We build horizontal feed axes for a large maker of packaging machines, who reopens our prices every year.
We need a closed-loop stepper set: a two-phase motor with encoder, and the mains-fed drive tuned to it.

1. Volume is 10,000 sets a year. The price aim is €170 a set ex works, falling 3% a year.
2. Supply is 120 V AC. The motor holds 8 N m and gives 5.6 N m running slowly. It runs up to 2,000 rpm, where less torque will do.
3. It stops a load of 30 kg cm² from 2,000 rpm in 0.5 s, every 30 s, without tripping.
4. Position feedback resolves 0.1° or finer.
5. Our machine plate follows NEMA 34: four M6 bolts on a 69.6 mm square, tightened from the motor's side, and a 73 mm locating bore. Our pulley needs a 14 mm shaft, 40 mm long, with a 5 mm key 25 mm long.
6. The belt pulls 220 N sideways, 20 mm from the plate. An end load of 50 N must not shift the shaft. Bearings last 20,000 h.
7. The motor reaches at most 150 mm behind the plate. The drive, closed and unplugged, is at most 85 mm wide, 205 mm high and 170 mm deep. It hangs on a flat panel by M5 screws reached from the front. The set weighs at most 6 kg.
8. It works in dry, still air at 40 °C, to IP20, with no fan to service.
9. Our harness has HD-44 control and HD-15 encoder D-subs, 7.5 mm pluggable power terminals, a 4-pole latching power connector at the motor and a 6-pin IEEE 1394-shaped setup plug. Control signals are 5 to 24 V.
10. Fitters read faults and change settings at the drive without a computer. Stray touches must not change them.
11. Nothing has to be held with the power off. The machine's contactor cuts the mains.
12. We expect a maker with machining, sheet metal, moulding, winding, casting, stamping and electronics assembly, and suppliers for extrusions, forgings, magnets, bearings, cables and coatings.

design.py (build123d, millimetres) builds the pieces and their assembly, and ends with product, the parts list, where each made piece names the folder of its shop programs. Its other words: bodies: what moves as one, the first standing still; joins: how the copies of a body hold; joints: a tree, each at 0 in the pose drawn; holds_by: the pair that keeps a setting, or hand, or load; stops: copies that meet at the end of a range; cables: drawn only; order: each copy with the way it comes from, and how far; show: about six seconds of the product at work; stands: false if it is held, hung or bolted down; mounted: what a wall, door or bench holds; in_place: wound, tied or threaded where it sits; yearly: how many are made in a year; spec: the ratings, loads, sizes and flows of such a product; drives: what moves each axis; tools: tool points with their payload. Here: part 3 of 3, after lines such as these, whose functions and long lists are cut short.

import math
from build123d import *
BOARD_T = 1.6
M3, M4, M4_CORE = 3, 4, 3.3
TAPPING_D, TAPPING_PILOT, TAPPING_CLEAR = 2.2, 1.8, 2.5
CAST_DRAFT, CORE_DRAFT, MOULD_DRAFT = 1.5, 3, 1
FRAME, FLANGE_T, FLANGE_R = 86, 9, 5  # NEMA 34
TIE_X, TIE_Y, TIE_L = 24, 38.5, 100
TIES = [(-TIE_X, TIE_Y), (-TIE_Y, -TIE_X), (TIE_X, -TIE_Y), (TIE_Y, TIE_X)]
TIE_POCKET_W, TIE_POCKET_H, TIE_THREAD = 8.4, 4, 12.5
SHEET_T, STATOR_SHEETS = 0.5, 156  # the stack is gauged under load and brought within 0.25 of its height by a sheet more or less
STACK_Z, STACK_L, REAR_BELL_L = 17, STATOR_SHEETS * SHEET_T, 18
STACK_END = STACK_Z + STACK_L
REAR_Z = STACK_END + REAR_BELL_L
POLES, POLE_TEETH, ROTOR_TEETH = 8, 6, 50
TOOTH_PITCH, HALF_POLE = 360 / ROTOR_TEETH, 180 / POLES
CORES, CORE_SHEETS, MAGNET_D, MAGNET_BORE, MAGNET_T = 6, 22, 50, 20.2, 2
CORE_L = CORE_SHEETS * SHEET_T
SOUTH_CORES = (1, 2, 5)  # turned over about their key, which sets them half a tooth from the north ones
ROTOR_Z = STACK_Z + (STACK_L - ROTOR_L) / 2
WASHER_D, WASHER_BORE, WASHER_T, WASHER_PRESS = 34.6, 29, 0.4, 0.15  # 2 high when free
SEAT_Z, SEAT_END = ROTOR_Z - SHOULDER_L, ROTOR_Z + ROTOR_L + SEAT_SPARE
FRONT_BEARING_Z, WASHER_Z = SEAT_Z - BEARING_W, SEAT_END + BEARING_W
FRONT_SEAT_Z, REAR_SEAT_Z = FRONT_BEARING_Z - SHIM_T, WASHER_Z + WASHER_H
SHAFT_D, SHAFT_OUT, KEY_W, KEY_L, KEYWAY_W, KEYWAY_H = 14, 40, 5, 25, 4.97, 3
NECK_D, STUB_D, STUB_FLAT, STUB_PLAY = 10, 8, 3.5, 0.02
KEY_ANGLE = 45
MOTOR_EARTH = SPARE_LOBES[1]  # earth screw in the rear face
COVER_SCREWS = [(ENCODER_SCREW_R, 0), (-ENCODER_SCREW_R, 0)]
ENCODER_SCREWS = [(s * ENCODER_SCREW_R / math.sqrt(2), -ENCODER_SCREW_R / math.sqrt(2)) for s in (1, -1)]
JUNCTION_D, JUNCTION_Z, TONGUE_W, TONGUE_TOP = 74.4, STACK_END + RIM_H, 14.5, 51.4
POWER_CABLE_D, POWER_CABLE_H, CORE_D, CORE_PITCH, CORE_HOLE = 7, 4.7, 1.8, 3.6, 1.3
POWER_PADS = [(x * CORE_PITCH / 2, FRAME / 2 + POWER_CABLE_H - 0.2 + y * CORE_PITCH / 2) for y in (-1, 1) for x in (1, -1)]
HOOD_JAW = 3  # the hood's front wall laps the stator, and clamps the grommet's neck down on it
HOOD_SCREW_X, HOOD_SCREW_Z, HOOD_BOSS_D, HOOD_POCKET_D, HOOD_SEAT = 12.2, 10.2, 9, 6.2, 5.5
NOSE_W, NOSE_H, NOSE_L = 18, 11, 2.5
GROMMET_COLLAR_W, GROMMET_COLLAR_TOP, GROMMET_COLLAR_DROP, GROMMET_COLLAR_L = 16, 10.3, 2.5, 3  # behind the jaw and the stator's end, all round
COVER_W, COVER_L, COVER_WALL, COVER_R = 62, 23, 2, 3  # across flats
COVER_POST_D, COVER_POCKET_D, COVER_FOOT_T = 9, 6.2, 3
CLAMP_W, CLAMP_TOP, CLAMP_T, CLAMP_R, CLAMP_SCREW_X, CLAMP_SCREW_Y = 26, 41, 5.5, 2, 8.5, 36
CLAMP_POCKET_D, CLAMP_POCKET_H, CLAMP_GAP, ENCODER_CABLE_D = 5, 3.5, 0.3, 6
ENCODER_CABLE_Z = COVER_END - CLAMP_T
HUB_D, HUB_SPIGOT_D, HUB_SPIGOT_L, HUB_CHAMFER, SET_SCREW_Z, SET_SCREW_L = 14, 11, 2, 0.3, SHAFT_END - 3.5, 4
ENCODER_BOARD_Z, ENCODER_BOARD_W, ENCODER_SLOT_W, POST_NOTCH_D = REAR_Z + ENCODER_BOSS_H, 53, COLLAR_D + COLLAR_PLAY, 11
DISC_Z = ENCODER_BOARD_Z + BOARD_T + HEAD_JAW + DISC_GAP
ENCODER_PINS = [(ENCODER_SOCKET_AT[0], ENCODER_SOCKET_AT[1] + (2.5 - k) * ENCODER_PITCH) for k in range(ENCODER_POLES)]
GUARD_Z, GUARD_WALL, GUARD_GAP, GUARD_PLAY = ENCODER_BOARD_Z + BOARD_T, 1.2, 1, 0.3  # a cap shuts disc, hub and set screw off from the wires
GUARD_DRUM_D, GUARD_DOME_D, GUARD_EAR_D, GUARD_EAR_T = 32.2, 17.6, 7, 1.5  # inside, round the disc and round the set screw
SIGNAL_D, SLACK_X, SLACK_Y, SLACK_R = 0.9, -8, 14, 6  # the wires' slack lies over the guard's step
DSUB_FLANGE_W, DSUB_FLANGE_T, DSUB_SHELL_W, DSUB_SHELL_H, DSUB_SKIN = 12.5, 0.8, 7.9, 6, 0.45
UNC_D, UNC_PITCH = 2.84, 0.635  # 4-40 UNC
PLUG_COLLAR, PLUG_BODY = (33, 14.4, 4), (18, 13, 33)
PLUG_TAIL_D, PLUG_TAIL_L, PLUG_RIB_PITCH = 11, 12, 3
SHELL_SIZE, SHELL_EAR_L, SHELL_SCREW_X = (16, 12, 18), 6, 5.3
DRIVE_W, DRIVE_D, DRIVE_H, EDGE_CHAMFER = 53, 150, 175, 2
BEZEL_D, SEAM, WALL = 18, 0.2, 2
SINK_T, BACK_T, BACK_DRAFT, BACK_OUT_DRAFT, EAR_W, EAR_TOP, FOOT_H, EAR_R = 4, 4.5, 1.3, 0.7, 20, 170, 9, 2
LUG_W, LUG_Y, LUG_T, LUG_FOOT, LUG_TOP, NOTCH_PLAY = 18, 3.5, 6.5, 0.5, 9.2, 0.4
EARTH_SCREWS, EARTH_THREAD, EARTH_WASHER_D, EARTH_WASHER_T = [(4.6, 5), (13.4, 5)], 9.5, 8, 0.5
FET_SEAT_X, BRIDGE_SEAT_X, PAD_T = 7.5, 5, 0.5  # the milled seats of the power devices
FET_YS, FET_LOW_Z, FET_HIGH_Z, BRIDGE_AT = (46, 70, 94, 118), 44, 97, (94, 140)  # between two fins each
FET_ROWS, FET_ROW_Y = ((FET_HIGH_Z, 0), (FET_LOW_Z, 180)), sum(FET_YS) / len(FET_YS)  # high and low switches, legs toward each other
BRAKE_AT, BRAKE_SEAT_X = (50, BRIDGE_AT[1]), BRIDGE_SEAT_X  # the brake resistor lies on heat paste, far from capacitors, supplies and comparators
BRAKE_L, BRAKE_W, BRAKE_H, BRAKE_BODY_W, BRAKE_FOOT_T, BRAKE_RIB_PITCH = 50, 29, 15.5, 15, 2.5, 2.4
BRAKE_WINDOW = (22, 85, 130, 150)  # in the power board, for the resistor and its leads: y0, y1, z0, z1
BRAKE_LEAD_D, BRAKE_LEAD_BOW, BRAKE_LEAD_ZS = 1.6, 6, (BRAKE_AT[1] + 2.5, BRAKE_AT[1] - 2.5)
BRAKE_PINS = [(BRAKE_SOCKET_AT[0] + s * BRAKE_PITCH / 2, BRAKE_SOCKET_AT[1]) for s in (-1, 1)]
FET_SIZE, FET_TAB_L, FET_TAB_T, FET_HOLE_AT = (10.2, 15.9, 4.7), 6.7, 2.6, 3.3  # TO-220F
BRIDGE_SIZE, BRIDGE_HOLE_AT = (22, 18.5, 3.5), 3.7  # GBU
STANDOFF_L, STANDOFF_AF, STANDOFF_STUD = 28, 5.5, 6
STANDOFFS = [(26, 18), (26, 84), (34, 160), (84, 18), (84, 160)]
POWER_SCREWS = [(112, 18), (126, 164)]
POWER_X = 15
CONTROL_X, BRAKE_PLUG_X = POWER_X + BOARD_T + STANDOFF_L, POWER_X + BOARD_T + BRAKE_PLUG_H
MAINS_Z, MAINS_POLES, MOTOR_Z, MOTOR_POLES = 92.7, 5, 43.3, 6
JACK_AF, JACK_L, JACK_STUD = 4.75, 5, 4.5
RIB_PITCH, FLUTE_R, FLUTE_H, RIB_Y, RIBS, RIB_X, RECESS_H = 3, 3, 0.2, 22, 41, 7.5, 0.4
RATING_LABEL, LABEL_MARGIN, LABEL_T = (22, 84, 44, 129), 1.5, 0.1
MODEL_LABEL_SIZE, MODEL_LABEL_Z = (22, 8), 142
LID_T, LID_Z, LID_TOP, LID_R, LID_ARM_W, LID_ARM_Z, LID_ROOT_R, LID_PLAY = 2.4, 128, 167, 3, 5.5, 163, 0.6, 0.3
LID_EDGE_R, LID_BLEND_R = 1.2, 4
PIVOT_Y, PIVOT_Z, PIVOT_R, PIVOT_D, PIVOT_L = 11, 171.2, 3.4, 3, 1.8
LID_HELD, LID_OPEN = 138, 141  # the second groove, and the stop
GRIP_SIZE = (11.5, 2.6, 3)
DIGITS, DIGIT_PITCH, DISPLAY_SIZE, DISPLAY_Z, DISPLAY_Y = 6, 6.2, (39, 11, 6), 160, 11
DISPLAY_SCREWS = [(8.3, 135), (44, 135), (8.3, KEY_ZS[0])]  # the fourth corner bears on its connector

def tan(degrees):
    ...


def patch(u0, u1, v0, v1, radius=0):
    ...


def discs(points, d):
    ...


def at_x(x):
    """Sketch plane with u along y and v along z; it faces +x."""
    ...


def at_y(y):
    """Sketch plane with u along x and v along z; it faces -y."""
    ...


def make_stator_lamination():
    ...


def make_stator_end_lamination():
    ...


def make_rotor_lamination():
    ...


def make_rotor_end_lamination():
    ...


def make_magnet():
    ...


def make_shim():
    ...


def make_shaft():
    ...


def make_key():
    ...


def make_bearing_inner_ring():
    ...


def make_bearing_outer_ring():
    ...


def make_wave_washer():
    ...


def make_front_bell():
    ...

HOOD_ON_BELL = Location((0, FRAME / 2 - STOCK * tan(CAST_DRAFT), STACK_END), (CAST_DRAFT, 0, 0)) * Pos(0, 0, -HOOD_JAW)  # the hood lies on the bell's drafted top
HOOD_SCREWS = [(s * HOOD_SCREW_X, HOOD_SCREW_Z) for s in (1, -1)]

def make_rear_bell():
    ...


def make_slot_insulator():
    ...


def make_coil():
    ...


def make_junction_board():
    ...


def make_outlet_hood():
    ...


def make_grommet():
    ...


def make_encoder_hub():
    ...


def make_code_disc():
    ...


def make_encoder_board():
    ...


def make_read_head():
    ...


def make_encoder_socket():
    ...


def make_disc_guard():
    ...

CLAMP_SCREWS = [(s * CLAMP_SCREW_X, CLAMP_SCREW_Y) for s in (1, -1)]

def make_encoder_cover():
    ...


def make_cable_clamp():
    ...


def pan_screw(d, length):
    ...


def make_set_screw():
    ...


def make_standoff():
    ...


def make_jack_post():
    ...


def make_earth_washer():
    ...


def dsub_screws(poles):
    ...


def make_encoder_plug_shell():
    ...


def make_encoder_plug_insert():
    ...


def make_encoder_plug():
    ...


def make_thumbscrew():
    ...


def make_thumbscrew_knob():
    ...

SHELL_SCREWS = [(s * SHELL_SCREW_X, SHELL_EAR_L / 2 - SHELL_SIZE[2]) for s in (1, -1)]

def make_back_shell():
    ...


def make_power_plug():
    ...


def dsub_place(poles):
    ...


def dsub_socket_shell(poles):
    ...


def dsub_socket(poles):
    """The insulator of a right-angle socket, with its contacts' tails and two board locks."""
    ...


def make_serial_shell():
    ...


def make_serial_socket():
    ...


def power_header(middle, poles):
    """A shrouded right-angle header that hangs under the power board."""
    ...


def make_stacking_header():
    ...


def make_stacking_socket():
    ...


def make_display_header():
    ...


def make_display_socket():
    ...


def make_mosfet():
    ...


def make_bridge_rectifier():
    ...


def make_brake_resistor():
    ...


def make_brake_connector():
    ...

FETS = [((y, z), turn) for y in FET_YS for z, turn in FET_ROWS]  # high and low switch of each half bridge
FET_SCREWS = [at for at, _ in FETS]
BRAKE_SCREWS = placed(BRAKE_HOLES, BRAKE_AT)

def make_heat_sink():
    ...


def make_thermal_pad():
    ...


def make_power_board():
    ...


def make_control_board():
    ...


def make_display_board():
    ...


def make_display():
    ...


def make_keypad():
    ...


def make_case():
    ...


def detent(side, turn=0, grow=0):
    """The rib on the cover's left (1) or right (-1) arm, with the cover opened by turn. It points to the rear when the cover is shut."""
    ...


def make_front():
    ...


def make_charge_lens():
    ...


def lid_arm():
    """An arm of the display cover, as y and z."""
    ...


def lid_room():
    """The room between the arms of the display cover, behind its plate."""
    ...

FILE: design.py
def make_display_cover():
    with BuildSketch() as face:
        add(patch(0, DRIVE_W, LID_Z, DRIVE_H + 1))
        fillet(face.vertices().group_by(Axis.Y)[0], LID_T)
    with BuildPart() as cover:
        extrude(at_x(0) * lid_arm(), DRIVE_W)
        extrude(at_y(BEZEL_D) * face.sketch, BEZEL_D, taper=MOULD_DRAFT / 2, mode=Mode.INTERSECT)
        fillet(cover.faces().sort_by(Axis.Y)[0].edges(), LID_EDGE_R)
        add(lid_room(), mode=Mode.SUBTRACT)
        for x, way in ((LID_T, 1), (DRIVE_W - LID_T, -1)):
            extrude(at_x(x) * discs([(PIVOT_Y, PIVOT_Z)], PIVOT_D), way * PIVOT_L)
            chamfer(cover.edges(Select.LAST).filter_by(GeomType.CIRCLE).sort_by(Axis.X, reverse=way < 0)[-1], 0.3)  # the arms spring over the front's cheeks
            add(detent(way))
        width, out, height = GRIP_SIZE
        extrude(at_y(LID_EDGE_R) * patch((DRIVE_W - width) / 2, (DRIVE_W + width) / 2, LID_Z + 0.3, LID_Z + 0.3 + height, 0.8), LID_EDGE_R + out, taper=3 * MOULD_DRAFT)  # finger catch
    return cover.part


def label(face):
    with BuildPart() as part:
        extrude(face, LABEL_T)
    return part.part


def make_rating_label():
    return label(patch(*RATING_LABEL, 1))


def make_model_label():
    width, height = MODEL_LABEL_SIZE
    return label(patch(-width / 2, width / 2, -height / 2, height / 2, 0.6))


# ================================================================ Places

DRIVE_AT, DRIVE_TURN = (91.5, 60), 1.5
TOE = BEZEL_D * tan(MOULD_DRAFT)
DRIVE_LEAN = math.degrees(math.atan2(FOOT_H + TOE, DRIVE_D - BACK_T))
ENCODER_PLUG_AT, ENCODER_PLUG_TURN, ENCODER_PLUG_LEAN = (-53, -65), -20, 21
POWER_PLUG_AT, POWER_PLUG_TURN, POWER_PLUG_LEAN = (-19, -39), 11, 19

MOTOR = Plane(origin=(0, 0, FRAME / 2), x_dir=(-1, 0, 0), z_dir=(0, 1, 0)).location
ROTOR = MOTOR * Rot(0, 0, KEY_ANGLE)
HOOD = MOTOR * HOOD_ON_BELL
DRIVE = Pos(*DRIVE_AT, -TOE * math.cos(math.radians(DRIVE_LEAN))) * Rot(0, 0, DRIVE_TURN) * Rot(DRIVE_LEAN, 0, 0)
LYING = Plane(origin=(0, 0, 0), x_dir=(0, 1, 0), z_dir=(1, 0, 0)).location
ENCODER_PLUG_H = (PLUG_COLLAR[0] / 2 - 1.5) * math.cos(math.radians(ENCODER_PLUG_LEAN)) + (PLUG_COLLAR[1] / 2 - 1.5) * math.sin(math.radians(ENCODER_PLUG_LEAN)) + 1.5
ENCODER_PLUG = Pos(*ENCODER_PLUG_AT, ENCODER_PLUG_H) * Rot(0, 0, ENCODER_PLUG_TURN) * LYING * Rot(0, 0, 90 - ENCODER_PLUG_LEAN)
POWER_PLUG_H = (SHELL_SIZE[0] * math.sin(math.radians(POWER_PLUG_LEAN)) + SHELL_SIZE[1] * math.cos(math.radians(POWER_PLUG_LEAN))) / 2
POWER_PLUG_PLACE = Pos(*POWER_PLUG_AT, POWER_PLUG_H) * Rot(0, 0, POWER_PLUG_TURN) * Rot(POWER_PLUG_LEAN, 0, 0) * LYING
FLIP, UPRIGHT = Rot(0, 180, 0), Rot(-90, 0, 0)


def on_sink(x, at=(0, 0)):
    return DRIVE * at_x(x).location * Pos(*at)


def on_front(y, at=(0, 0)):
    return DRIVE * at_y(y).location * Pos(*at)


EARTH_POINTS = [*[on_front(LUG_Y, at) for at in EARTH_SCREWS], MOTOR * Pos(*MOTOR_EARTH, REAR_Z)]


def core_z(core):
    return ROTOR_Z + core * CORE_L + (core + 1) // 2 * MAGNET_T


def core_place(core):
    return ROTOR * (Pos(0, 0, core_z(core) + CORE_L) * FLIP if core in SOUTH_CORES else Pos(0, 0, core_z(core)))


def point(place, *at):
    return [round(v, 3) for v in (place * Pos(*at)).position]


def way(place, *along):
    return [round(v, 6) for v in (place * Pos(*along)).position - place.position]


def copies(name, count, first=1):
    return [f"{name}-{k}" for k in range(first, first + count)]


if __name__ == "__main__":
    stator_sheet, rotor_sheet, rotor_end = make_stator_lamination(), make_rotor_lamination(), make_rotor_end_lamination()
    magnet, inner_ring, outer_ring = make_magnet(), make_bearing_inner_ring(), make_bearing_outer_ring()
    insulator, coil, mosfet, standoff, jack_post, earth_washer = make_slot_insulator(), make_coil(), make_mosfet(), make_standoff(), make_jack_post(), make_earth_washer()
    thumbscrew, knob, thermal_pad = make_thumbscrew(), make_thumbscrew_knob(), make_thermal_pad()
    tie_screw, earth_screw, tapping_screw = pan_screw(M4, TIE_L), pan_screw(M4, 8), pan_screw(TAPPING_D, 6.5)
    m3x6, m3x8, m3x10 = pan_screw(M3, 6), pan_screw(M3, 8), pan_screw(M3, 10)
    assembly = Compound(children=[
        MOTOR * make_front_bell(),  # Front bell-1
        MOTOR * make_rear_bell(),  # Rear bell-1
        *[MOTOR * Pos(0, 0, STACK_Z + k * SHEET_T) * stator_sheet for k in range(STATOR_SHEETS - 1)],  # Stator lamination
        MOTOR * Pos(0, 0, STACK_END - SHEET_T) * make_stator_end_lamination(),  # Stator end lamination-1
        *[MOTOR * place * insulator for place in (Pos(0, 0, STACK_Z) * FLIP, Pos(0, 0, STACK_END))],  # Slot insulator
        *[MOTOR * Pos(0, 0, STACK_Z) * Rot(0, 0, k * 2 * HALF_POLE) * coil for k in range(POLES)],  # Coil
        MOTOR * Pos(0, 0, JUNCTION_Z) * make_junction_board(),  # Junction board-1
        *[MOTOR * Pos(x, y, TIE_POCKET_H) * FLIP * tie_screw for x, y in TIES],  # Tie screw
        ROTOR * make_shaft(),  # Shaft-1
        ROTOR * Pos(0, SHAFT_D / 2 - KEYWAY_H + KEY_W, -SHAFT_OUT) * Plane.XZ.location * make_key(),  # Key-1
        *[core_place(core) * Pos(0, 0, k * SHEET_T) * rotor_sheet for core in range(CORES) for k in range(CORE_SHEETS - 1)],  # Rotor lamination
        *[core_place(core) * Pos(0, 0, CORE_L - SHEET_T) * rotor_end for core in range(CORES)],  # Rotor end lamination
        *[ROTOR * Pos(0, 0, core_z(core) + CORE_L) * magnet for core in range(0, CORES, 2)],  # Magnet
        *[ROTOR * Pos(0, 0, z) * inner_ring for z in (FRONT_BEARING_Z, SEAT_END)],  # Bearing inner ring
        *[MOTOR * Pos(0, 0, z) * outer_ring for z in (FRONT_BEARING_Z, SEAT_END)],  # Bearing outer ring

        MOTOR * Pos(0, 0, WASHER_Z - WASHER_PRESS) * make_wave_washer(),  # Wave washer-1
        MOTOR * Pos(0, 0, FRONT_SEAT_Z) * make_shim(),  # Shim-1
        ROTOR * make_encoder_hub(),  # Encoder hub-1
        ROTOR * Pos(0, 0, DISC_Z) * make_code_disc(),  # Code disc-1
        ROTOR * Pos(0, STUB_FLAT + SET_SCREW_L, SET_SCREW_Z) * UPRIGHT * make_set_screw(),  # Set screw-1
        MOTOR * Pos(0, 0, ENCODER_BOARD_Z) * make_encoder_board(),  # Encoder board-1
        MOTOR * Pos(0, 0, ENCODER_BOARD_Z + BOARD_T) * make_read_head(),  # Read head-1
        MOTOR * Pos(0, 0, ENCODER_BOARD_Z + BOARD_T) * make_encoder_socket(),  # Encoder connector-1
        MOTOR * make_disc_guard(),  # Disc guard-1
        *[MOTOR * Pos(x, y, GUARD_Z + GUARD_EAR_T) * m3x8 for x, y in ENCODER_SCREWS],  # Encoder screw
        MOTOR * make_encoder_cover(),  # Encoder cover-1
        *[MOTOR * Pos(x, y, REAR_Z + COVER_FOOT_T) * m3x8 for x, y in COVER_SCREWS],  # Cover screw
        MOTOR * make_cable_clamp(),  # Cable clamp-1
        *[MOTOR * Pos(x, y, ENCODER_CABLE_Z - CLAMP_T + CLAMP_POCKET_H) * FLIP * tapping_screw for x, y in CLAMP_SCREWS],  # Clamp screw
        HOOD * make_outlet_hood(),  # Outlet hood-1
        HOOD * make_grommet(),  # Grommet-1
        *[HOOD * Pos(x, HOOD_SEAT, z) * UPRIGHT * m3x10 for x, z in HOOD_SCREWS],  # Hood screw
        ENCODER_PLUG * make_encoder_plug(),  # Encoder plug-1
        ENCODER_PLUG * make_encoder_plug_shell(),  # Encoder plug shell-1
        ENCODER_PLUG * make_encoder_plug_insert(),  # Encoder plug insert-1
        *[ENCODER_PLUG * Pos(x, y) * thumbscrew for x, y in dsub_screws(15)],  # Thumbscrew
        *[ENCODER_PLUG * Pos(x, y, -DSUB_FLANGE_T - PLUG_COLLAR[2]) * knob for x, y in dsub_screws(15)],  # Thumbscrew knob
        POWER_PLUG_PLACE * make_power_plug(),  # Power plug-1
        POWER_PLUG_PLACE * make_back_shell(),  # Back shell-1
        *[POWER_PLUG_PLACE * Pos(x, SHELL_SIZE[1] / 2 - 2.2, z) * UPRIGHT * tapping_screw for x, z in SHELL_SCREWS],  # Back shell screw
        DRIVE * make_heat_sink(),  # Heat sink-1
        *[on_sink(FET_SEAT_X, (FET_ROW_Y, z)) * Rot(0, 0, turn) * thermal_pad for z, turn in FET_ROWS],  # Thermal pad
        on_sink(POWER_X) * make_power_board(),  # Power board-1
        *[on_sink(FET_SEAT_X + PAD_T, at) * Rot(0, 0, turn) * mosfet for at, turn in FETS],  # MOSFET
        on_sink(BRIDGE_SEAT_X, BRIDGE_AT) * make_bridge_rectifier(),  # Bridge rectifier-1
        *[on_sink(FET_SEAT_X + PAD_T + FET_TAB_T, at) * m3x8 for at in FET_SCREWS],  # MOSFET screw
        on_sink(BRIDGE_SEAT_X + BRIDGE_SIZE[2], BRIDGE_AT) * m3x8,  # Rectifier screw-1
        on_sink(BRAKE_SEAT_X, BRAKE_AT) * make_brake_resistor(),  # Brake resistor-1
        *[on_sink(BRAKE_SEAT_X + BRAKE_FOOT_T, at) * m3x8 for at in BRAKE_SCREWS],  # Resistor screw
        DRIVE * make_brake_connector(),  # Brake connector-1
        DRIVE * power_header(MAINS_Z, MAINS_POLES),  # Mains header-1
        DRIVE * power_header(MOTOR_Z, MOTOR_POLES),  # Motor header-1
        DRIVE * make_stacking_header(),  # Stacking header-1
        *[on_sink(POWER_X + BOARD_T, at) * standoff for at in STANDOFFS],  # Standoff
        *[on_sink(POWER_X + BOARD_T, at) * m3x6 for at in POWER_SCREWS],  # Power board screw
        on_sink(CONTROL_X + BOARD_T) * FLIP * make_control_board(),  # Control board-1
        DRIVE * make_stacking_socket(),  # Stacking socket-1
        DRIVE * dsub_place(44) * dsub_socket(44),  # Control socket-1
        DRIVE * dsub_place(44) * dsub_socket_shell(44),  # Control socket shell-1
        DRIVE * dsub_place(15) * dsub_socket(15),  # Feedback socket-1
        DRIVE * dsub_place(15) * dsub_socket_shell(15),  # Feedback socket shell-1
        *[DRIVE * dsub_place(poles) * Pos(x, y) * jack_post for poles in (44, 15) for x, y in dsub_screws(poles)],  # Jack post
        DRIVE * make_serial_socket(),  # Serial socket-1
        DRIVE * make_serial_shell(),  # Serial socket shell-1
        DRIVE * make_display_socket(),  # Display socket-1
        *[on_sink(CONTROL_X + BOARD_T, at) * m3x6 for at in STANDOFFS],  # Control board screw
        DRIVE * make_case(),  # Case-1
        on_sink(DRIVE_W - RECESS_H) * make_rating_label(),  # Rating label-1
        DRIVE * make_front(),  # Front-1
        DRIVE * make_charge_lens(),  # Charge lens-1
        DRIVE * make_keypad(),  # Keypad-1
        on_front(DISPLAY_Y + BOARD_T) * make_display_board(),  # Display board-1
        on_front(DISPLAY_Y) * make_display(),  # Display-1
        DRIVE * make_display_header(),  # Display header-1
        *[on_front(DISPLAY_Y + BOARD_T, at) * FLIP * tapping_screw for at in DISPLAY_SCREWS],  # Display screw
        DRIVE * make_display_cover(),  # Display cover-1
        on_front(0, (DRIVE_W / 2, MODEL_LABEL_Z)) * make_model_label(),  # Model label-1
        *[place * earth_washer for place in EARTH_POINTS],  # Earth washer
        *[place * Pos(0, 0, EARTH_WASHER_T) * earth_screw for place in EARTH_POINTS],  # Earth screw
    ])


# ================================================================ Product

STATOR = copies("Stator lamination", STATOR_SHEETS - 1) + ["Stator end lamination-1"]
ROTOR_CORES = [copies("Rotor lamination", CORE_SHEETS - 1, 1 + core * (CORE_SHEETS - 1)) + [f"Rotor end lamination-{core + 1}"] for core in range(CORES)]
COILS, MOSFETS = copies("Coil", POLES), copies("MOSFET", len(FETS))
REARWARD, FORWARD = way(MOTOR, 0, 0, 1), way(MOTOR, 0, 0, -1)
SIDEWARD, FRONTWARD = way(DRIVE, 1, 0, 0), way(DRIVE, 0, -1, 0)
BLUE, BLACK = "#3fa9e0 plastic", "black plastic"
ENCODER_LEAD = "moulded D-sub HD-15 male plug with thumbscrews, on its lead"
POWER_LEAD = "4-pole latching power plug 600 V 9 A with back shell"
CONTROL_SOCKET, FEEDBACK_SOCKET = "D-sub HD-44 socket, right angle", "D-sub HD-15 socket, right angle"
SERIAL_SOCKET = "6-pin socket of IEEE 1394 shape, upright"


def made(folder, material, finish, **more):
    return {"folder": folder, "material": material, "finish": finish, **more}


def bought(name, material, finish, grams, **more):
    return {"bought": name, "material": material, "finish": finish, "grams": grams, **more}


def thread(male, d, pitch, start, end):
    return {"male": male, "d": d, "pitch": pitch, "from": list(start), "to": list(end)}


def jack_threads(poles):
    return [thread(False, UNC_D, UNC_PITCH, (x, y, -DSUB_FLANGE_T), (x, y, -JACK_STUD - 1.5)) for x, y in dsub_screws(poles)]


def put(names, along=None, travel=0):
    step = {"put": [names] if isinstance(names, str) else names}
    return {**step, "from": along, "travel": travel} if along else step


def group(name, *steps):
    return {"group": name, "steps": list(steps)}


def stacked(name, sheets, along):
    return group(name, put(sheets[0]), *[put(sheet, along, 3) for sheet in sheets[1:]])


def rotor_steps():
    for core, sheets in enumerate(ROTOR_CORES):
        yield put(f"@core {core + 1}", REARWARD, 120)
        if core % 2 == 0:
            yield put(f"Magnet-{core // 2 + 1}", REARWARD, 110)


def cable(d, finish, *stations):
    return {"d": d, "finish": finish, "through": [["frame", at, along] for at, along in stations]}


def station(place, at, along):
    return point(place, *at), way(place, *along)


def slack(first, points, last):
    """The stations of a lead that lies loose between two held ends."""
    run = [Vector(*p) for p in (first[0], *points, last[0])]
    return [first, *[(list(b), list(((b - a).normalized() + (c - b).normalized()).normalized())) for a, b, c in zip(run, run[1:], run[2:])], last]


POWER_RUN = [(-9, 70, 98), (-30, 55, 110), (-58, 34, 114), (-92, 10, 103), (-121, -8, 82), (-134, -16, 52), (-129, -24, 22), (-103, -32, 6), (-72, -43, 4)]
ENCODER_RUN = [(-7, 124, 104), (-24, 92, 114), (-47, 59, 111), (-85, 34, 105), (-122, 14, 92), (-150, -5, 67), (-152, -23, 40), (-131, -37, 22)]
JACKET_END = HOOD_JAW + GROMMET_COLLAR_L - 1
CORE_COLOURS = ("black plastic", "red plastic", "yellow plastic", "blue plastic")  # A+, A-, B+, B-
SIGNAL_COLOURS = ("red plastic", "white plastic", "black plastic", "blue plastic", "yellow plastic", "green plastic")  # +5 V, 0 V, A+, A-, B+, B-

product = {
    "name": "Closed-loop stepper set, NEMA 34, 8 N m, with 120 V drive",
    "yearly": 10000,
    "pieces": {
        "Front bell": made("front_bell", "aluminium A380", "black paint", inside="aluminium"),  # the flange face is turned bright after painting
        "Rear bell": made("rear_bell", "aluminium A380", "black paint", inside="aluminium"),
        "Stator lamination": made("stator_lamination", "electrical steel M400-50A", "black paint", inside="steel"),  # the stack is painted as one, not sheet by sheet
        "Stator end lamination": made("stator_end_lamination", "electrical steel M400-50A", "black paint", inside="steel"),
        "Slot insulator": made("slot_insulator", "PA6-GF30 V0", "white plastic"),
        "Coil": bought("enamelled copper wire 0.9 mm class F, 21 turns", "copper", "copper", 23),
        "Junction board": made("junction_board", "FR4", "green plastic"),
        "Tie screw": bought("tie bolt M4 x 100, cross-recessed pan head, class 8.8", "steel C45", "blackened steel", 10.6, threads=[thread(True, M4, 0.7, (0, 0, 25 - TIE_L), (0, 0, -TIE_L))]),
        "Shaft": made("shaft", "stainless steel 303", "stainless steel"),
        "Key": bought("parallel key DIN6885 C 5 x 5 x 25, steel C45", "steel C45", "steel", 4.8),
        "Rotor lamination": made("rotor_lamination", "electrical steel M400-50A", "steel"),
        "Rotor end lamination": made("rotor_end_lamination", "electrical steel M400-50A", "steel"),
        "Magnet": bought("ring magnet 50 x 20.2 x 2, oriented along its axis, supplied unmagnetised, neodymium N35SH", "neodymium", "nickel", 25),
        "Bearing inner ring": {"bought": "BEARING 6202"},
        "Bearing outer ring": {"bought": "BEARING 6202"},
        "Wave washer": bought("wave spring washer for bearing 6202, 34.6 x 29 x 0.4, 60 N", "spring steel", "bright steel", 0.9, flexible=True),
        "Shim": bought("shim ring DIN 988 25 x 35 x 0.5", "steel DC01", "bright steel", 1.8),
        "Encoder hub": made("encoder_hub", "aluminium 6061-T6", "aluminium"),
        "Code disc": bought("code disc 30 mm, 1000 lines, polyester film for 100 C", "PET", "dark grey plastic", 0.2),
        "Set screw": {"bought": "ISO4026 M3x4"},
        "Encoder board": made("encoder_board", "FR4", "green plastic"),
        "Read head": bought("optical encoder read head 5 V 20 mA for 100 C, channels A and B, with locating pegs", "PC", BLACK, 2),
        "Encoder connector": bought("6-pole wire-to-board connector 1.25 mm, keyed, with its crimp plug", "PA6", "white plastic", 0.3),
        "Disc guard": made("disc_guard", "PA6-GF30", BLACK),
        "Encoder screw": {"bought": "ISO7045 M3x8"},
        "Encoder cover": made("encoder_cover", "PA6-GF30", BLACK),
        "Cover screw": {"bought": "ISO7045 M3x8", "finish": "blackened steel"},
        "Cable clamp": made("cable_clamp", "PA6-GF30", BLACK),
        "Clamp screw": {"bought": "TAPPING 2.2x6.5", "finish": "blackened steel"},
        "Outlet hood": made("outlet_hood", "PA6-GF30 V0", BLACK),
        "Grommet": made("grommet", "rubber NBR", "black rubber"),
        "Hood screw": {"bought": "ISO7045 M3x10", "finish": "blackened steel"},
        "Encoder plug": bought(ENCODER_LEAD, "PVC", BLACK, 12),
        "Encoder plug shell": bought(ENCODER_LEAD, "steel DC01", "nickel", 3.5),
        "Encoder plug insert": bought(ENCODER_LEAD, "PBT-GF30", BLACK, 0.3),
        "Thumbscrew": bought(ENCODER_LEAD, "steel C45", "nickel", 0.5),
        "Thumbscrew knob": bought(ENCODER_LEAD, "PVC", BLACK, 1.5),
        "Power plug": bought(POWER_LEAD, "PA6 V0", "white plastic", 4),
        "Back shell": bought(POWER_LEAD, "PA6 V0", BLACK, 4),
        "Back shell screw": {"bought": "TAPPING 2.2x6.5", "finish": "blackened steel"},
        "Heat sink": made("heat_sink", "aluminium A380", "aluminium"),
        "Thermal pad": made("thermal_pad", "silicone", "grey rubber"),
        "Power board": made("power_board", "FR4", "green plastic"),
        "MOSFET": bought("power MOSFET 300 V 25 A 70 mOhm, TO-220F insulated", "epoxy", BLACK, 2),
        "Bridge rectifier": bought("bridge rectifier GBU8J 600 V 8 A", "epoxy", BLACK, 4),
        "MOSFET screw": {"bought": "ISO7045 M3x8"},
        "Rectifier screw": {"bought": "ISO7045 M3x8"},
        "Brake resistor": bought("wirewound brake resistor 100 ohm 50 W in an aluminium housing, with thermal fuse 150 C 250 V DC at its winding, on silicone leads", "aluminium", "aluminium", 32),
        "Resistor screw": {"bought": "ISO7045 M3x8"},
        "Brake connector": bought("2-pole wire-to-board connector 3.96 mm, 250 V 10 A, keyed, with its latching crimp plug", "PA6 V0", "white plastic", 1.2),
        "Mains header": bought("pluggable terminal header 7.5 mm, 5 poles, 630 V 12 A, coded", "PA6 V0", "light grey plastic", 3.5),
        "Motor header": bought("pluggable terminal header 7.5 mm, 6 poles, 630 V 12 A, coded", "PA6 V0", "light grey plastic", 4.2),
        "Stacking header": bought("stacking pin strip, 20 poles in two rows, 2.54 mm, for 28 mm between boards", "PBT-GF30", BLACK, 2.7),
        "Standoff": bought("male-female hexagon standoff M3 x 28 + 6, 5.5 across flats, brass", "brass", "brass", 6.2,
                           threads=[thread(True, M3, 0.5, (0, 0, 0), (0, 0, -STANDOFF_STUD)), thread(False, M3, 0.5, (0, 0, STANDOFF_L), (0, 0, STANDOFF_L - STANDOFF_STUD))]),
        "Power board screw": {"bought": "ISO7045 M3x6"},
        "Control board": made("control_board", "FR4", "green plastic"),
        "Stacking socket": bought("board-to-board socket strip, 20 poles in two rows, 2.54 mm, 8.5 mm high", "PBT-GF30", BLACK, 1.7),
        "Control socket": bought(CONTROL_SOCKET, "PBT-GF30", BLACK, 12, threads=jack_threads(44)),
        "Control socket shell": bought(CONTROL_SOCKET, "steel DC01", "nickel", 4),
        "Feedback socket": bought(FEEDBACK_SOCKET, "PBT-GF30", BLACK, 6, threads=jack_threads(15)),
        "Feedback socket shell": bought(FEEDBACK_SOCKET, "steel DC01", "nickel", 2.4),
        "Jack post": bought("D-sub jack post 4-40 UNC x 5", "brass", "nickel", 0.8, threads=[thread(True, UNC_D, UNC_PITCH, (0, 0, 0), (0, 0, -JACK_STUD))]),
        "Serial socket": bought(SERIAL_SOCKET, "PBT-GF30", BLACK, 1.5),
        "Serial socket shell": bought(SERIAL_SOCKET, "steel DC01", "nickel", 2.4),
        "Display socket": bought("board-to-board socket strip, 6 poles, 2.54 mm, angled", "PBT-GF30", BLACK, 0.6),
        "Control board screw": {"bought": "ISO7045 M3x6"},
        "Case": made("case", "PC-ABS V0", BLUE),
        "Rating label": made("rating_label", "PET", "#c9c6c2 plastic"),
        "Front": made("front", "PC-ABS V0", BLUE),
        "Charge lens": made("charge_lens", "PC V0", "#4a2a2c plastic"),
        "Keypad": made("keypad", "silicone", "light grey rubber"),
        "Display board": made("display_board", "FR4", "green plastic"),
        "Display": bought("LED display, 6 digits of 7 segments, common cathode, red", "epoxy", "#3a1214 plastic", 3),
        "Display header": bought("board-to-board pin strip, 6 poles, 2.54 mm, straight", "PBT-GF30", BLACK, 0.4),
        "Display screw": {"bought": "TAPPING 2.2x6.5"},
        "Display cover": made("display_cover", "PC", "#141416 plastic"),  # smoked: the lit digits show through it
        "Model label": made("model_label", "PET", "white plastic"),
        "Earth washer": bought("serrated contact washer 4.3 x 8 x 0.5", "spring steel", "nickel", 0.15),
        "Earth screw": {"bought": "ISO7045 M4x8", "finish": "nickel"},
    },
    "bodies": {
        "frame": ["Front bell-1"],
        "rotor": ["Shaft-1", "Key-1", *sum(ROTOR_CORES, []), *copies("Magnet", CORES // 2), *copies("Bearing inner ring", 2),
                  "Encoder hub-1", "Code disc-1", "Set screw-1"],
        "cover": ["Display cover-1", "Model label-1"],
    },
    "joins": [
        # The motor's screws go in with thread locker, and the grommet is bonded to its lead; these are not listed
        *[[sheet, "Shaft-1", "glue"] for core in ROTOR_CORES for sheet in (core[0], core[-1])],
        *[[f"Magnet-{k + 1}", ROTOR_CORES[2 * k][0 if 2 * k in SOUTH_CORES else -1], "glue"] for k in range(CORES // 2)],
        *[[ring_, "Shaft-1", "press"] for ring_ in copies("Bearing inner ring", 2)],
        ["Key-1", "Shaft-1", "press"],
        ["Code disc-1", "Encoder hub-1", "glue"],
        *[[name, f"Slot insulator-{k}", "tie"] for name in COILS for k in (1, 2)],
        *[[name, "Junction board-1", "solder"] for name in COILS],
        *[[name, "Encoder board-1", "solder"] for name in ("Read head-1", "Encoder connector-1")],
        *[[name, "Power board-1", "solder"] for name in (*MOSFETS, "Bridge rectifier-1", "Mains header-1", "Motor header-1", "Stacking header-1", "Brake connector-1")],
        *[[name, "Control board-1", "solder"] for name in ("Stacking socket-1", "Control socket-1", "Feedback socket-1", "Serial socket-1", "Display socket-1")],
        *[[name, "Display board-1", "solder"] for name in ("Display-1", "Display header-1")],
        ["Case-1", "Heat sink-1", "snap"],
        ["Front-1", "Case-1", "snap"],
        ["Charge lens-1", "Front-1", "glue"],
        ["Rating label-1", "Case-1", "glue"],
        ["Model label-1", "Display cover-1", "glue"],
    ],
    "joints": [
        {"name": "shaft", "type": "hinge", "on": "frame", "moves": "rotor", "at": point(MOTOR, 0, 0, STACK_Z + STACK_L / 2), "axis": FORWARD},
        # The cover is sprung onto its pivots; its detent ribs keep it shut, or open while the keys are worked
        {"name": "display cover", "type": "hinge", "on": "frame", "moves": "cover", "at": point(DRIVE, DRIVE_W / 2, PIVOT_Y, PIVOT_Z), "axis": way(DRIVE, -1, 0, 0),
         "range": [0, LID_OPEN], "holds_by": ["Display cover-1", "Front-1"]},
    ],
    "stops": [{"joint": "display cover", "at": LID_OPEN, "between": ["Display cover-1", "Front-1"]}],
    # Direct drive, 200 full steps a turn: 8 N m holding at 6 A a phase, about 70 % of it running slowly, and less toward 2,000 rpm.
    "drives": [{"joint": "shaft", "by": [STATOR[STATOR_SHEETS // 2], ROTOR_CORES[CORES // 2][1]], "rated": 5.6, "peak": 8, "speed": 12000, "brake": False}],
    # The shaft's work is its torque; the payload is the pull of a belt, 220 N across the key's end of the shaft
    "tools": [{"on": "Shaft-1", "at": point(MOTOR, 0, 0, -SHAFT_OUT / 2), "payload_kg": 22}],
    # Rails: mains 120 V AC, 4 A, at the mains header, through fuse, chokes and inrush thermistor to the bridge rectifier;
    #   bus 165 V DC, 8 A peak a phase, from the rectifier and two 470 uF capacitors;
    #   gate supply 12 V, 0.25 A, and isolated logic supply 5 V, 1 A, from two converters on the bus, rated for 85 C and loaded to a third; 3.3 V, 0.1 A, from the logic supply.
    # Guards: a latch shuts the gates at 20 A in the plus rail or 19 A in the foot of either bridge, so a short to earth trips it in both half waves.
    #   The drive stops when the heat sink (thermistor) or the air inside (the processor's own sensor) reaches 80 C.
    # Brake chopper: it holds the bus under 218 V in a stop, through a slow 3.15 A fuse for 400 V DC, the brake connector and two leads to the resistor on the heat sink, whose thermal fuse opens if the switch fails shorted.
    #   It runs only while the gates are enabled; the processor times it by the bus voltage, and trips beyond 300 J in one stop or 10 W on average.
    # Motor: each phase (four coils in series on the junction board) has an H-bridge of four MOSFETs; motor header, extension, power plug, power lead 4 x 0.75 mm2.
    # Encoder: 5 V, 0.1 A, and channels A and B as RS-422 pairs; feedback socket, extension, encoder plug, encoder lead 3 x 2 x 0.14 mm2.
    #   Contacts 1/11 are A, 2/12 are B, 13 is 5 V and 3 is 0 V.
    # Earth: mains header, two standoffs, heat sink with its two earth screws, shells of the D-sub sockets, motor header; the motor has an earth screw of its own.
    # Pulse, direction and enable (5 to 24 V) and the alarm pass optocouplers at the control socket: contacts 3/4, 5/6, 11/12 and 7/8.
    #   The alarm's output transistor switches 50 mA at 30 V, and conducts while the drive is sound.
    # There is no holding brake, fan or stop button: the machine's contactor cuts the mains.
    # The display board takes its 5 V from the control board through its pin strip.
    # The two extensions and the motor's earth wire are laid with the machine, so the leads end at their plugs.
    "cables": [
        cable(POWER_CABLE_D, "black rubber", station(HOOD, (0, POWER_CABLE_H, JACKET_END), (0, 0, -1)),
              *slack(station(HOOD, (0, POWER_CABLE_H, -NOSE_L), (0, 0, -1)), POWER_RUN, station(POWER_PLUG_PLACE, (0, 0, -SHELL_SIZE[2] - 7), (0, 0, 1))),
              station(POWER_PLUG_PLACE, (0, 0, -4), (0, 0, 1))),
        *[cable(CORE_D, colour, station(HOOD, (0.7 * x, POWER_CABLE_H + 0.7 * math.copysign(x, k - 1.5), JACKET_END), (0, 0, 1)), station(MOTOR, (x, y, JUNCTION_Z), (0, 0, 1)))
          for k, (colour, (x, y)) in enumerate(zip(CORE_COLOURS, POWER_PADS))],
        cable(ENCODER_CABLE_D, "black rubber", station(MOTOR, (0, COVER_W / 2 - COVER_WALL - 1, ENCODER_CABLE_Z), (0, 1, 0)),
              *slack(station(MOTOR, (0, CLAMP_TOP, ENCODER_CABLE_Z), (0, 1, 0)), ENCODER_RUN, station(ENCODER_PLUG, (0, 0, -PLUG_BODY[2] - PLUG_TAIL_L), (0, 0, 1))),
              station(ENCODER_PLUG, (0, 0, -PLUG_BODY[2]), (0, 0, 1))),
        *[cable(SIGNAL_D, colour, station(MOTOR, ((2.5 - k) * SIGNAL_D, COVER_W / 2 - COVER_WALL - 1, ENCODER_CABLE_Z), (0, -1, 0)),
                station(MOTOR, (SLACK_X + (2.5 - k) * SIGNAL_D, SLACK_Y + SLACK_R, ENCODER_CABLE_Z), (0, -1, 0)),  # slack to lift the cover and reach the plug
                station(MOTOR, (SLACK_X + SLACK_R, SLACK_Y + (2.5 - k) * SIGNAL_D, ENCODER_CABLE_Z), (1, 0, 0)),
                station(MOTOR, (x, y, ENCODER_BOARD_Z + BOARD_T + 5.4), (0, 0, -1)))
          for k, (colour, (x, y)) in enumerate(zip(SIGNAL_COLOURS, ENCODER_PINS))],
        *[cable(BRAKE_LEAD_D, "white rubber", station(DRIVE, (BRAKE_SEAT_X + BRAKE_H / 2, BRAKE_AT[0] + BRAKE_L / 2, lead_z), (0, 1, 0)),
                station(DRIVE, (POWER_X + 7, BRAKE_WINDOW[1] - 3, lead_z), (1, 0, 0)),
                station(DRIVE, (BRAKE_PLUG_X, BRAKE_WINDOW[1] - 3, lead_z), (1, 0, 0)),
                station(DRIVE, (BRAKE_PLUG_X + BRAKE_LEAD_BOW, (BRAKE_WINDOW[1] - 3 + y) / 2, (lead_z + z) / 2), (0, math.sqrt(0.5), math.sqrt(0.5))),
                station(DRIVE, (BRAKE_PLUG_X, y, z), (-1, 0, 0)))
          for lead_z, (y, z) in zip(BRAKE_LEAD_ZS, BRAKE_PINS)],
    ],
    "order": [
        # Pack and bearings stop on the shaft's shoulders, the shim is picked by the stack's height, and the hub is pushed home: nothing is set by feel
        *[stacked(f"core {core + 1}", sheets, FORWARD if core in SOUTH_CORES else REARWARD) for core, sheets in enumerate(ROTOR_CORES)],
        # The pack cures under the press, in a fixture with one blade in a groove of the north cores and one, 3.6 degrees on, in a groove of the south cores.
        # It is then ground between centres, washed and sealed against rust, with its magnets still dead and no bearing on the shaft.
        group("rotor pack", put("Shaft-1"), *rotor_steps()),
        # The bare pack is magnetised here, in a fixture of three close coils whose middle one is reversed, so that like poles face each other between the groups.
        group("rotor", put("@rotor pack"), put(["Bearing inner ring-1", "Bearing outer ring-1"], FORWARD, 60), put(["Bearing inner ring-2", "Bearing outer ring-2"], REARWARD, 40)),
        stacked("stack", STATOR, REARWARD),
        group("stator", put("@stack"), put("Slot insulator-1", FORWARD, 45), put("Slot insulator-2", REARWARD, 45),
              {"put": COILS, "in_place": "wound"}, put("Junction board-1", REARWARD, 10),
              put("Grommet-1", way(HOOD, 0, 1, 0), 15)),  # with the power lead, whose cores are soldered to the board while it lies open
        group("code wheel", put("Encoder hub-1"), put("Code disc-1", FORWARD, 5)),
        group("encoder", put("Encoder board-1"), put(["Read head-1", "Encoder connector-1"], REARWARD, 8)),
        group("encoder cover", put("Encoder cover-1"), put("Cable clamp-1", FORWARD, 20), put(copies("Clamp screw", 2), FORWARD, 20)),
        group("power stage", put("Power board-1"), put([*MOSFETS, "Bridge rectifier-1", "Mains header-1", "Motor header-1"], way(DRIVE, -1, 0, 0), 8),
              put(["Stacking header-1", "Brake connector-1"], SIDEWARD, 8)),
        group("controller", put("Control board-1"), put(["Control socket-1", "Control socket shell-1"], way(DRIVE, -1, 0, 0), 8),
              put(["Feedback socket-1", "Feedback socket shell-1"], way(DRIVE, -1, 0, 0), 8), put(["Serial socket-1", "Serial socket shell-1"], way(DRIVE, -1, 0, 0), 8),
              put(["Stacking socket-1", "Display socket-1"], way(DRIVE, -1, 0, 0), 8), put(copies("Jack post", 4), FRONTWARD, 12)),
        group("display", put("Display board-1"), put("Display-1", FRONTWARD, 8), put("Display header-1", way(DRIVE, 0, 1, 0), 8)),
        group("front", put("Front-1"), put(["Charge lens-1", "Keypad-1"], way(DRIVE, 0, 1, 0), 30), put("@display", way(DRIVE, 0, 1, 0), 30),
              put(copies("Display screw", len(DISPLAY_SCREWS)), way(DRIVE, 0, 1, 0), 25)),
        group("cover", put("Display cover-1"), put("Model label-1", FRONTWARD, 5)),
        group("drive", put("Heat sink-1"), put(copies("Thermal pad", len(FET_ROWS)), SIDEWARD, 60), put("Brake resistor-1", SIDEWARD, 60),
              put(copies("Resistor screw", len(BRAKE_SCREWS)), SIDEWARD, 60), put("@power stage", SIDEWARD, 60),
              put([*copies("MOSFET screw", len(FETS)), "Rectifier screw-1"], SIDEWARD, 60), put([*copies("Standoff", len(STANDOFFS)), *copies("Power board screw", 2)], SIDEWARD, 50),
              put("@controller", SIDEWARD, 30), put(copies("Control board screw", len(STANDOFFS)), SIDEWARD, 20), put("Case-1", SIDEWARD, 60), put("@front", FRONTWARD, 35),
              put("@cover", FRONTWARD, 25), put("Rating label-1", SIDEWARD, 5), put(copies("Earth washer", 2), FRONTWARD, 10), put(copies("Earth screw", 2), FRONTWARD, 20)),
        group("power plug", put(["Power plug-1", "Back shell-1"]), put(copies("Back shell screw", 2), way(POWER_PLUG_PLACE, 0, 1, 0), 12)),
        # The rotor goes in between two centres, which hold it against its magnets' pull; the lower centre reaches up through the rear bell.
        put("Rear bell-1"), put("Wave washer-1", FORWARD, 25), put("@stator", FORWARD, 20), put("@rotor", FORWARD, 125), put("Shim-1", FORWARD, 50), put("Front bell-1", FORWARD, 65),
        put(copies("Tie screw", len(TIES)), FORWARD, 110),
        put("@code wheel", REARWARD, 15), put("Set screw-1", way(ROTOR, 0, 1, 0), 45),
        put("@encoder", way(MOTOR, 0, -1, 0), 70), put("Disc guard-1", REARWARD, 20), put(copies("Encoder screw", 2), REARWARD, 25),
        put("@encoder cover", REARWARD, 30), put(copies("Cover screw", 2), REARWARD, 35),
        put("Outlet hood-1", way(HOOD, 0, 1, 0), 20), put(copies("Hood screw", 2), way(HOOD, 0, 1, 0), 25), put("Key-1", way(ROTOR, 0, 1, 0), 10),
        put("Earth washer-3", REARWARD, 10), put("Earth screw-3", REARWARD, 20), put("@power plug", [0, 0, 1], 20),
        put(["Encoder plug-1", "Encoder plug shell-1", "Encoder plug insert-1", *copies("Thumbscrew", 2), *copies("Thumbscrew knob", 2)], [0, 0, 1], 20),
        put("@drive", [1, 0, 0], 60),
    ],
    "show": [{"move": {"display cover": LID_HELD}, "seconds": 1}, {"move": {"shaft": 90}, "seconds": 0.6}, {"move": {"shaft": 180}, "seconds": 0.6},
             {"move": {"shaft": 1080}, "seconds": 1.8, "steady": True}, {"move": {"shaft": 0}, "seconds": 1.6}, {"move": {"display cover": 0}, "seconds": 0.9}],
    "stands": False,
    "mounted": ["Front bell-1", "Heat sink-1"],
    "spec": {"grams": 5500,
             "volts": 120, "ip": 20, "mates": [["Front bell-1", "NEMA 34"]],
             "loads": [{"joint": "shaft", "newton_metres": 8}, {"on": "Shaft-1", "newtons": 220, "way": [0, 0, -1], "at": point(MOTOR, 0, 0, -SHAFT_OUT / 2)}]},
}
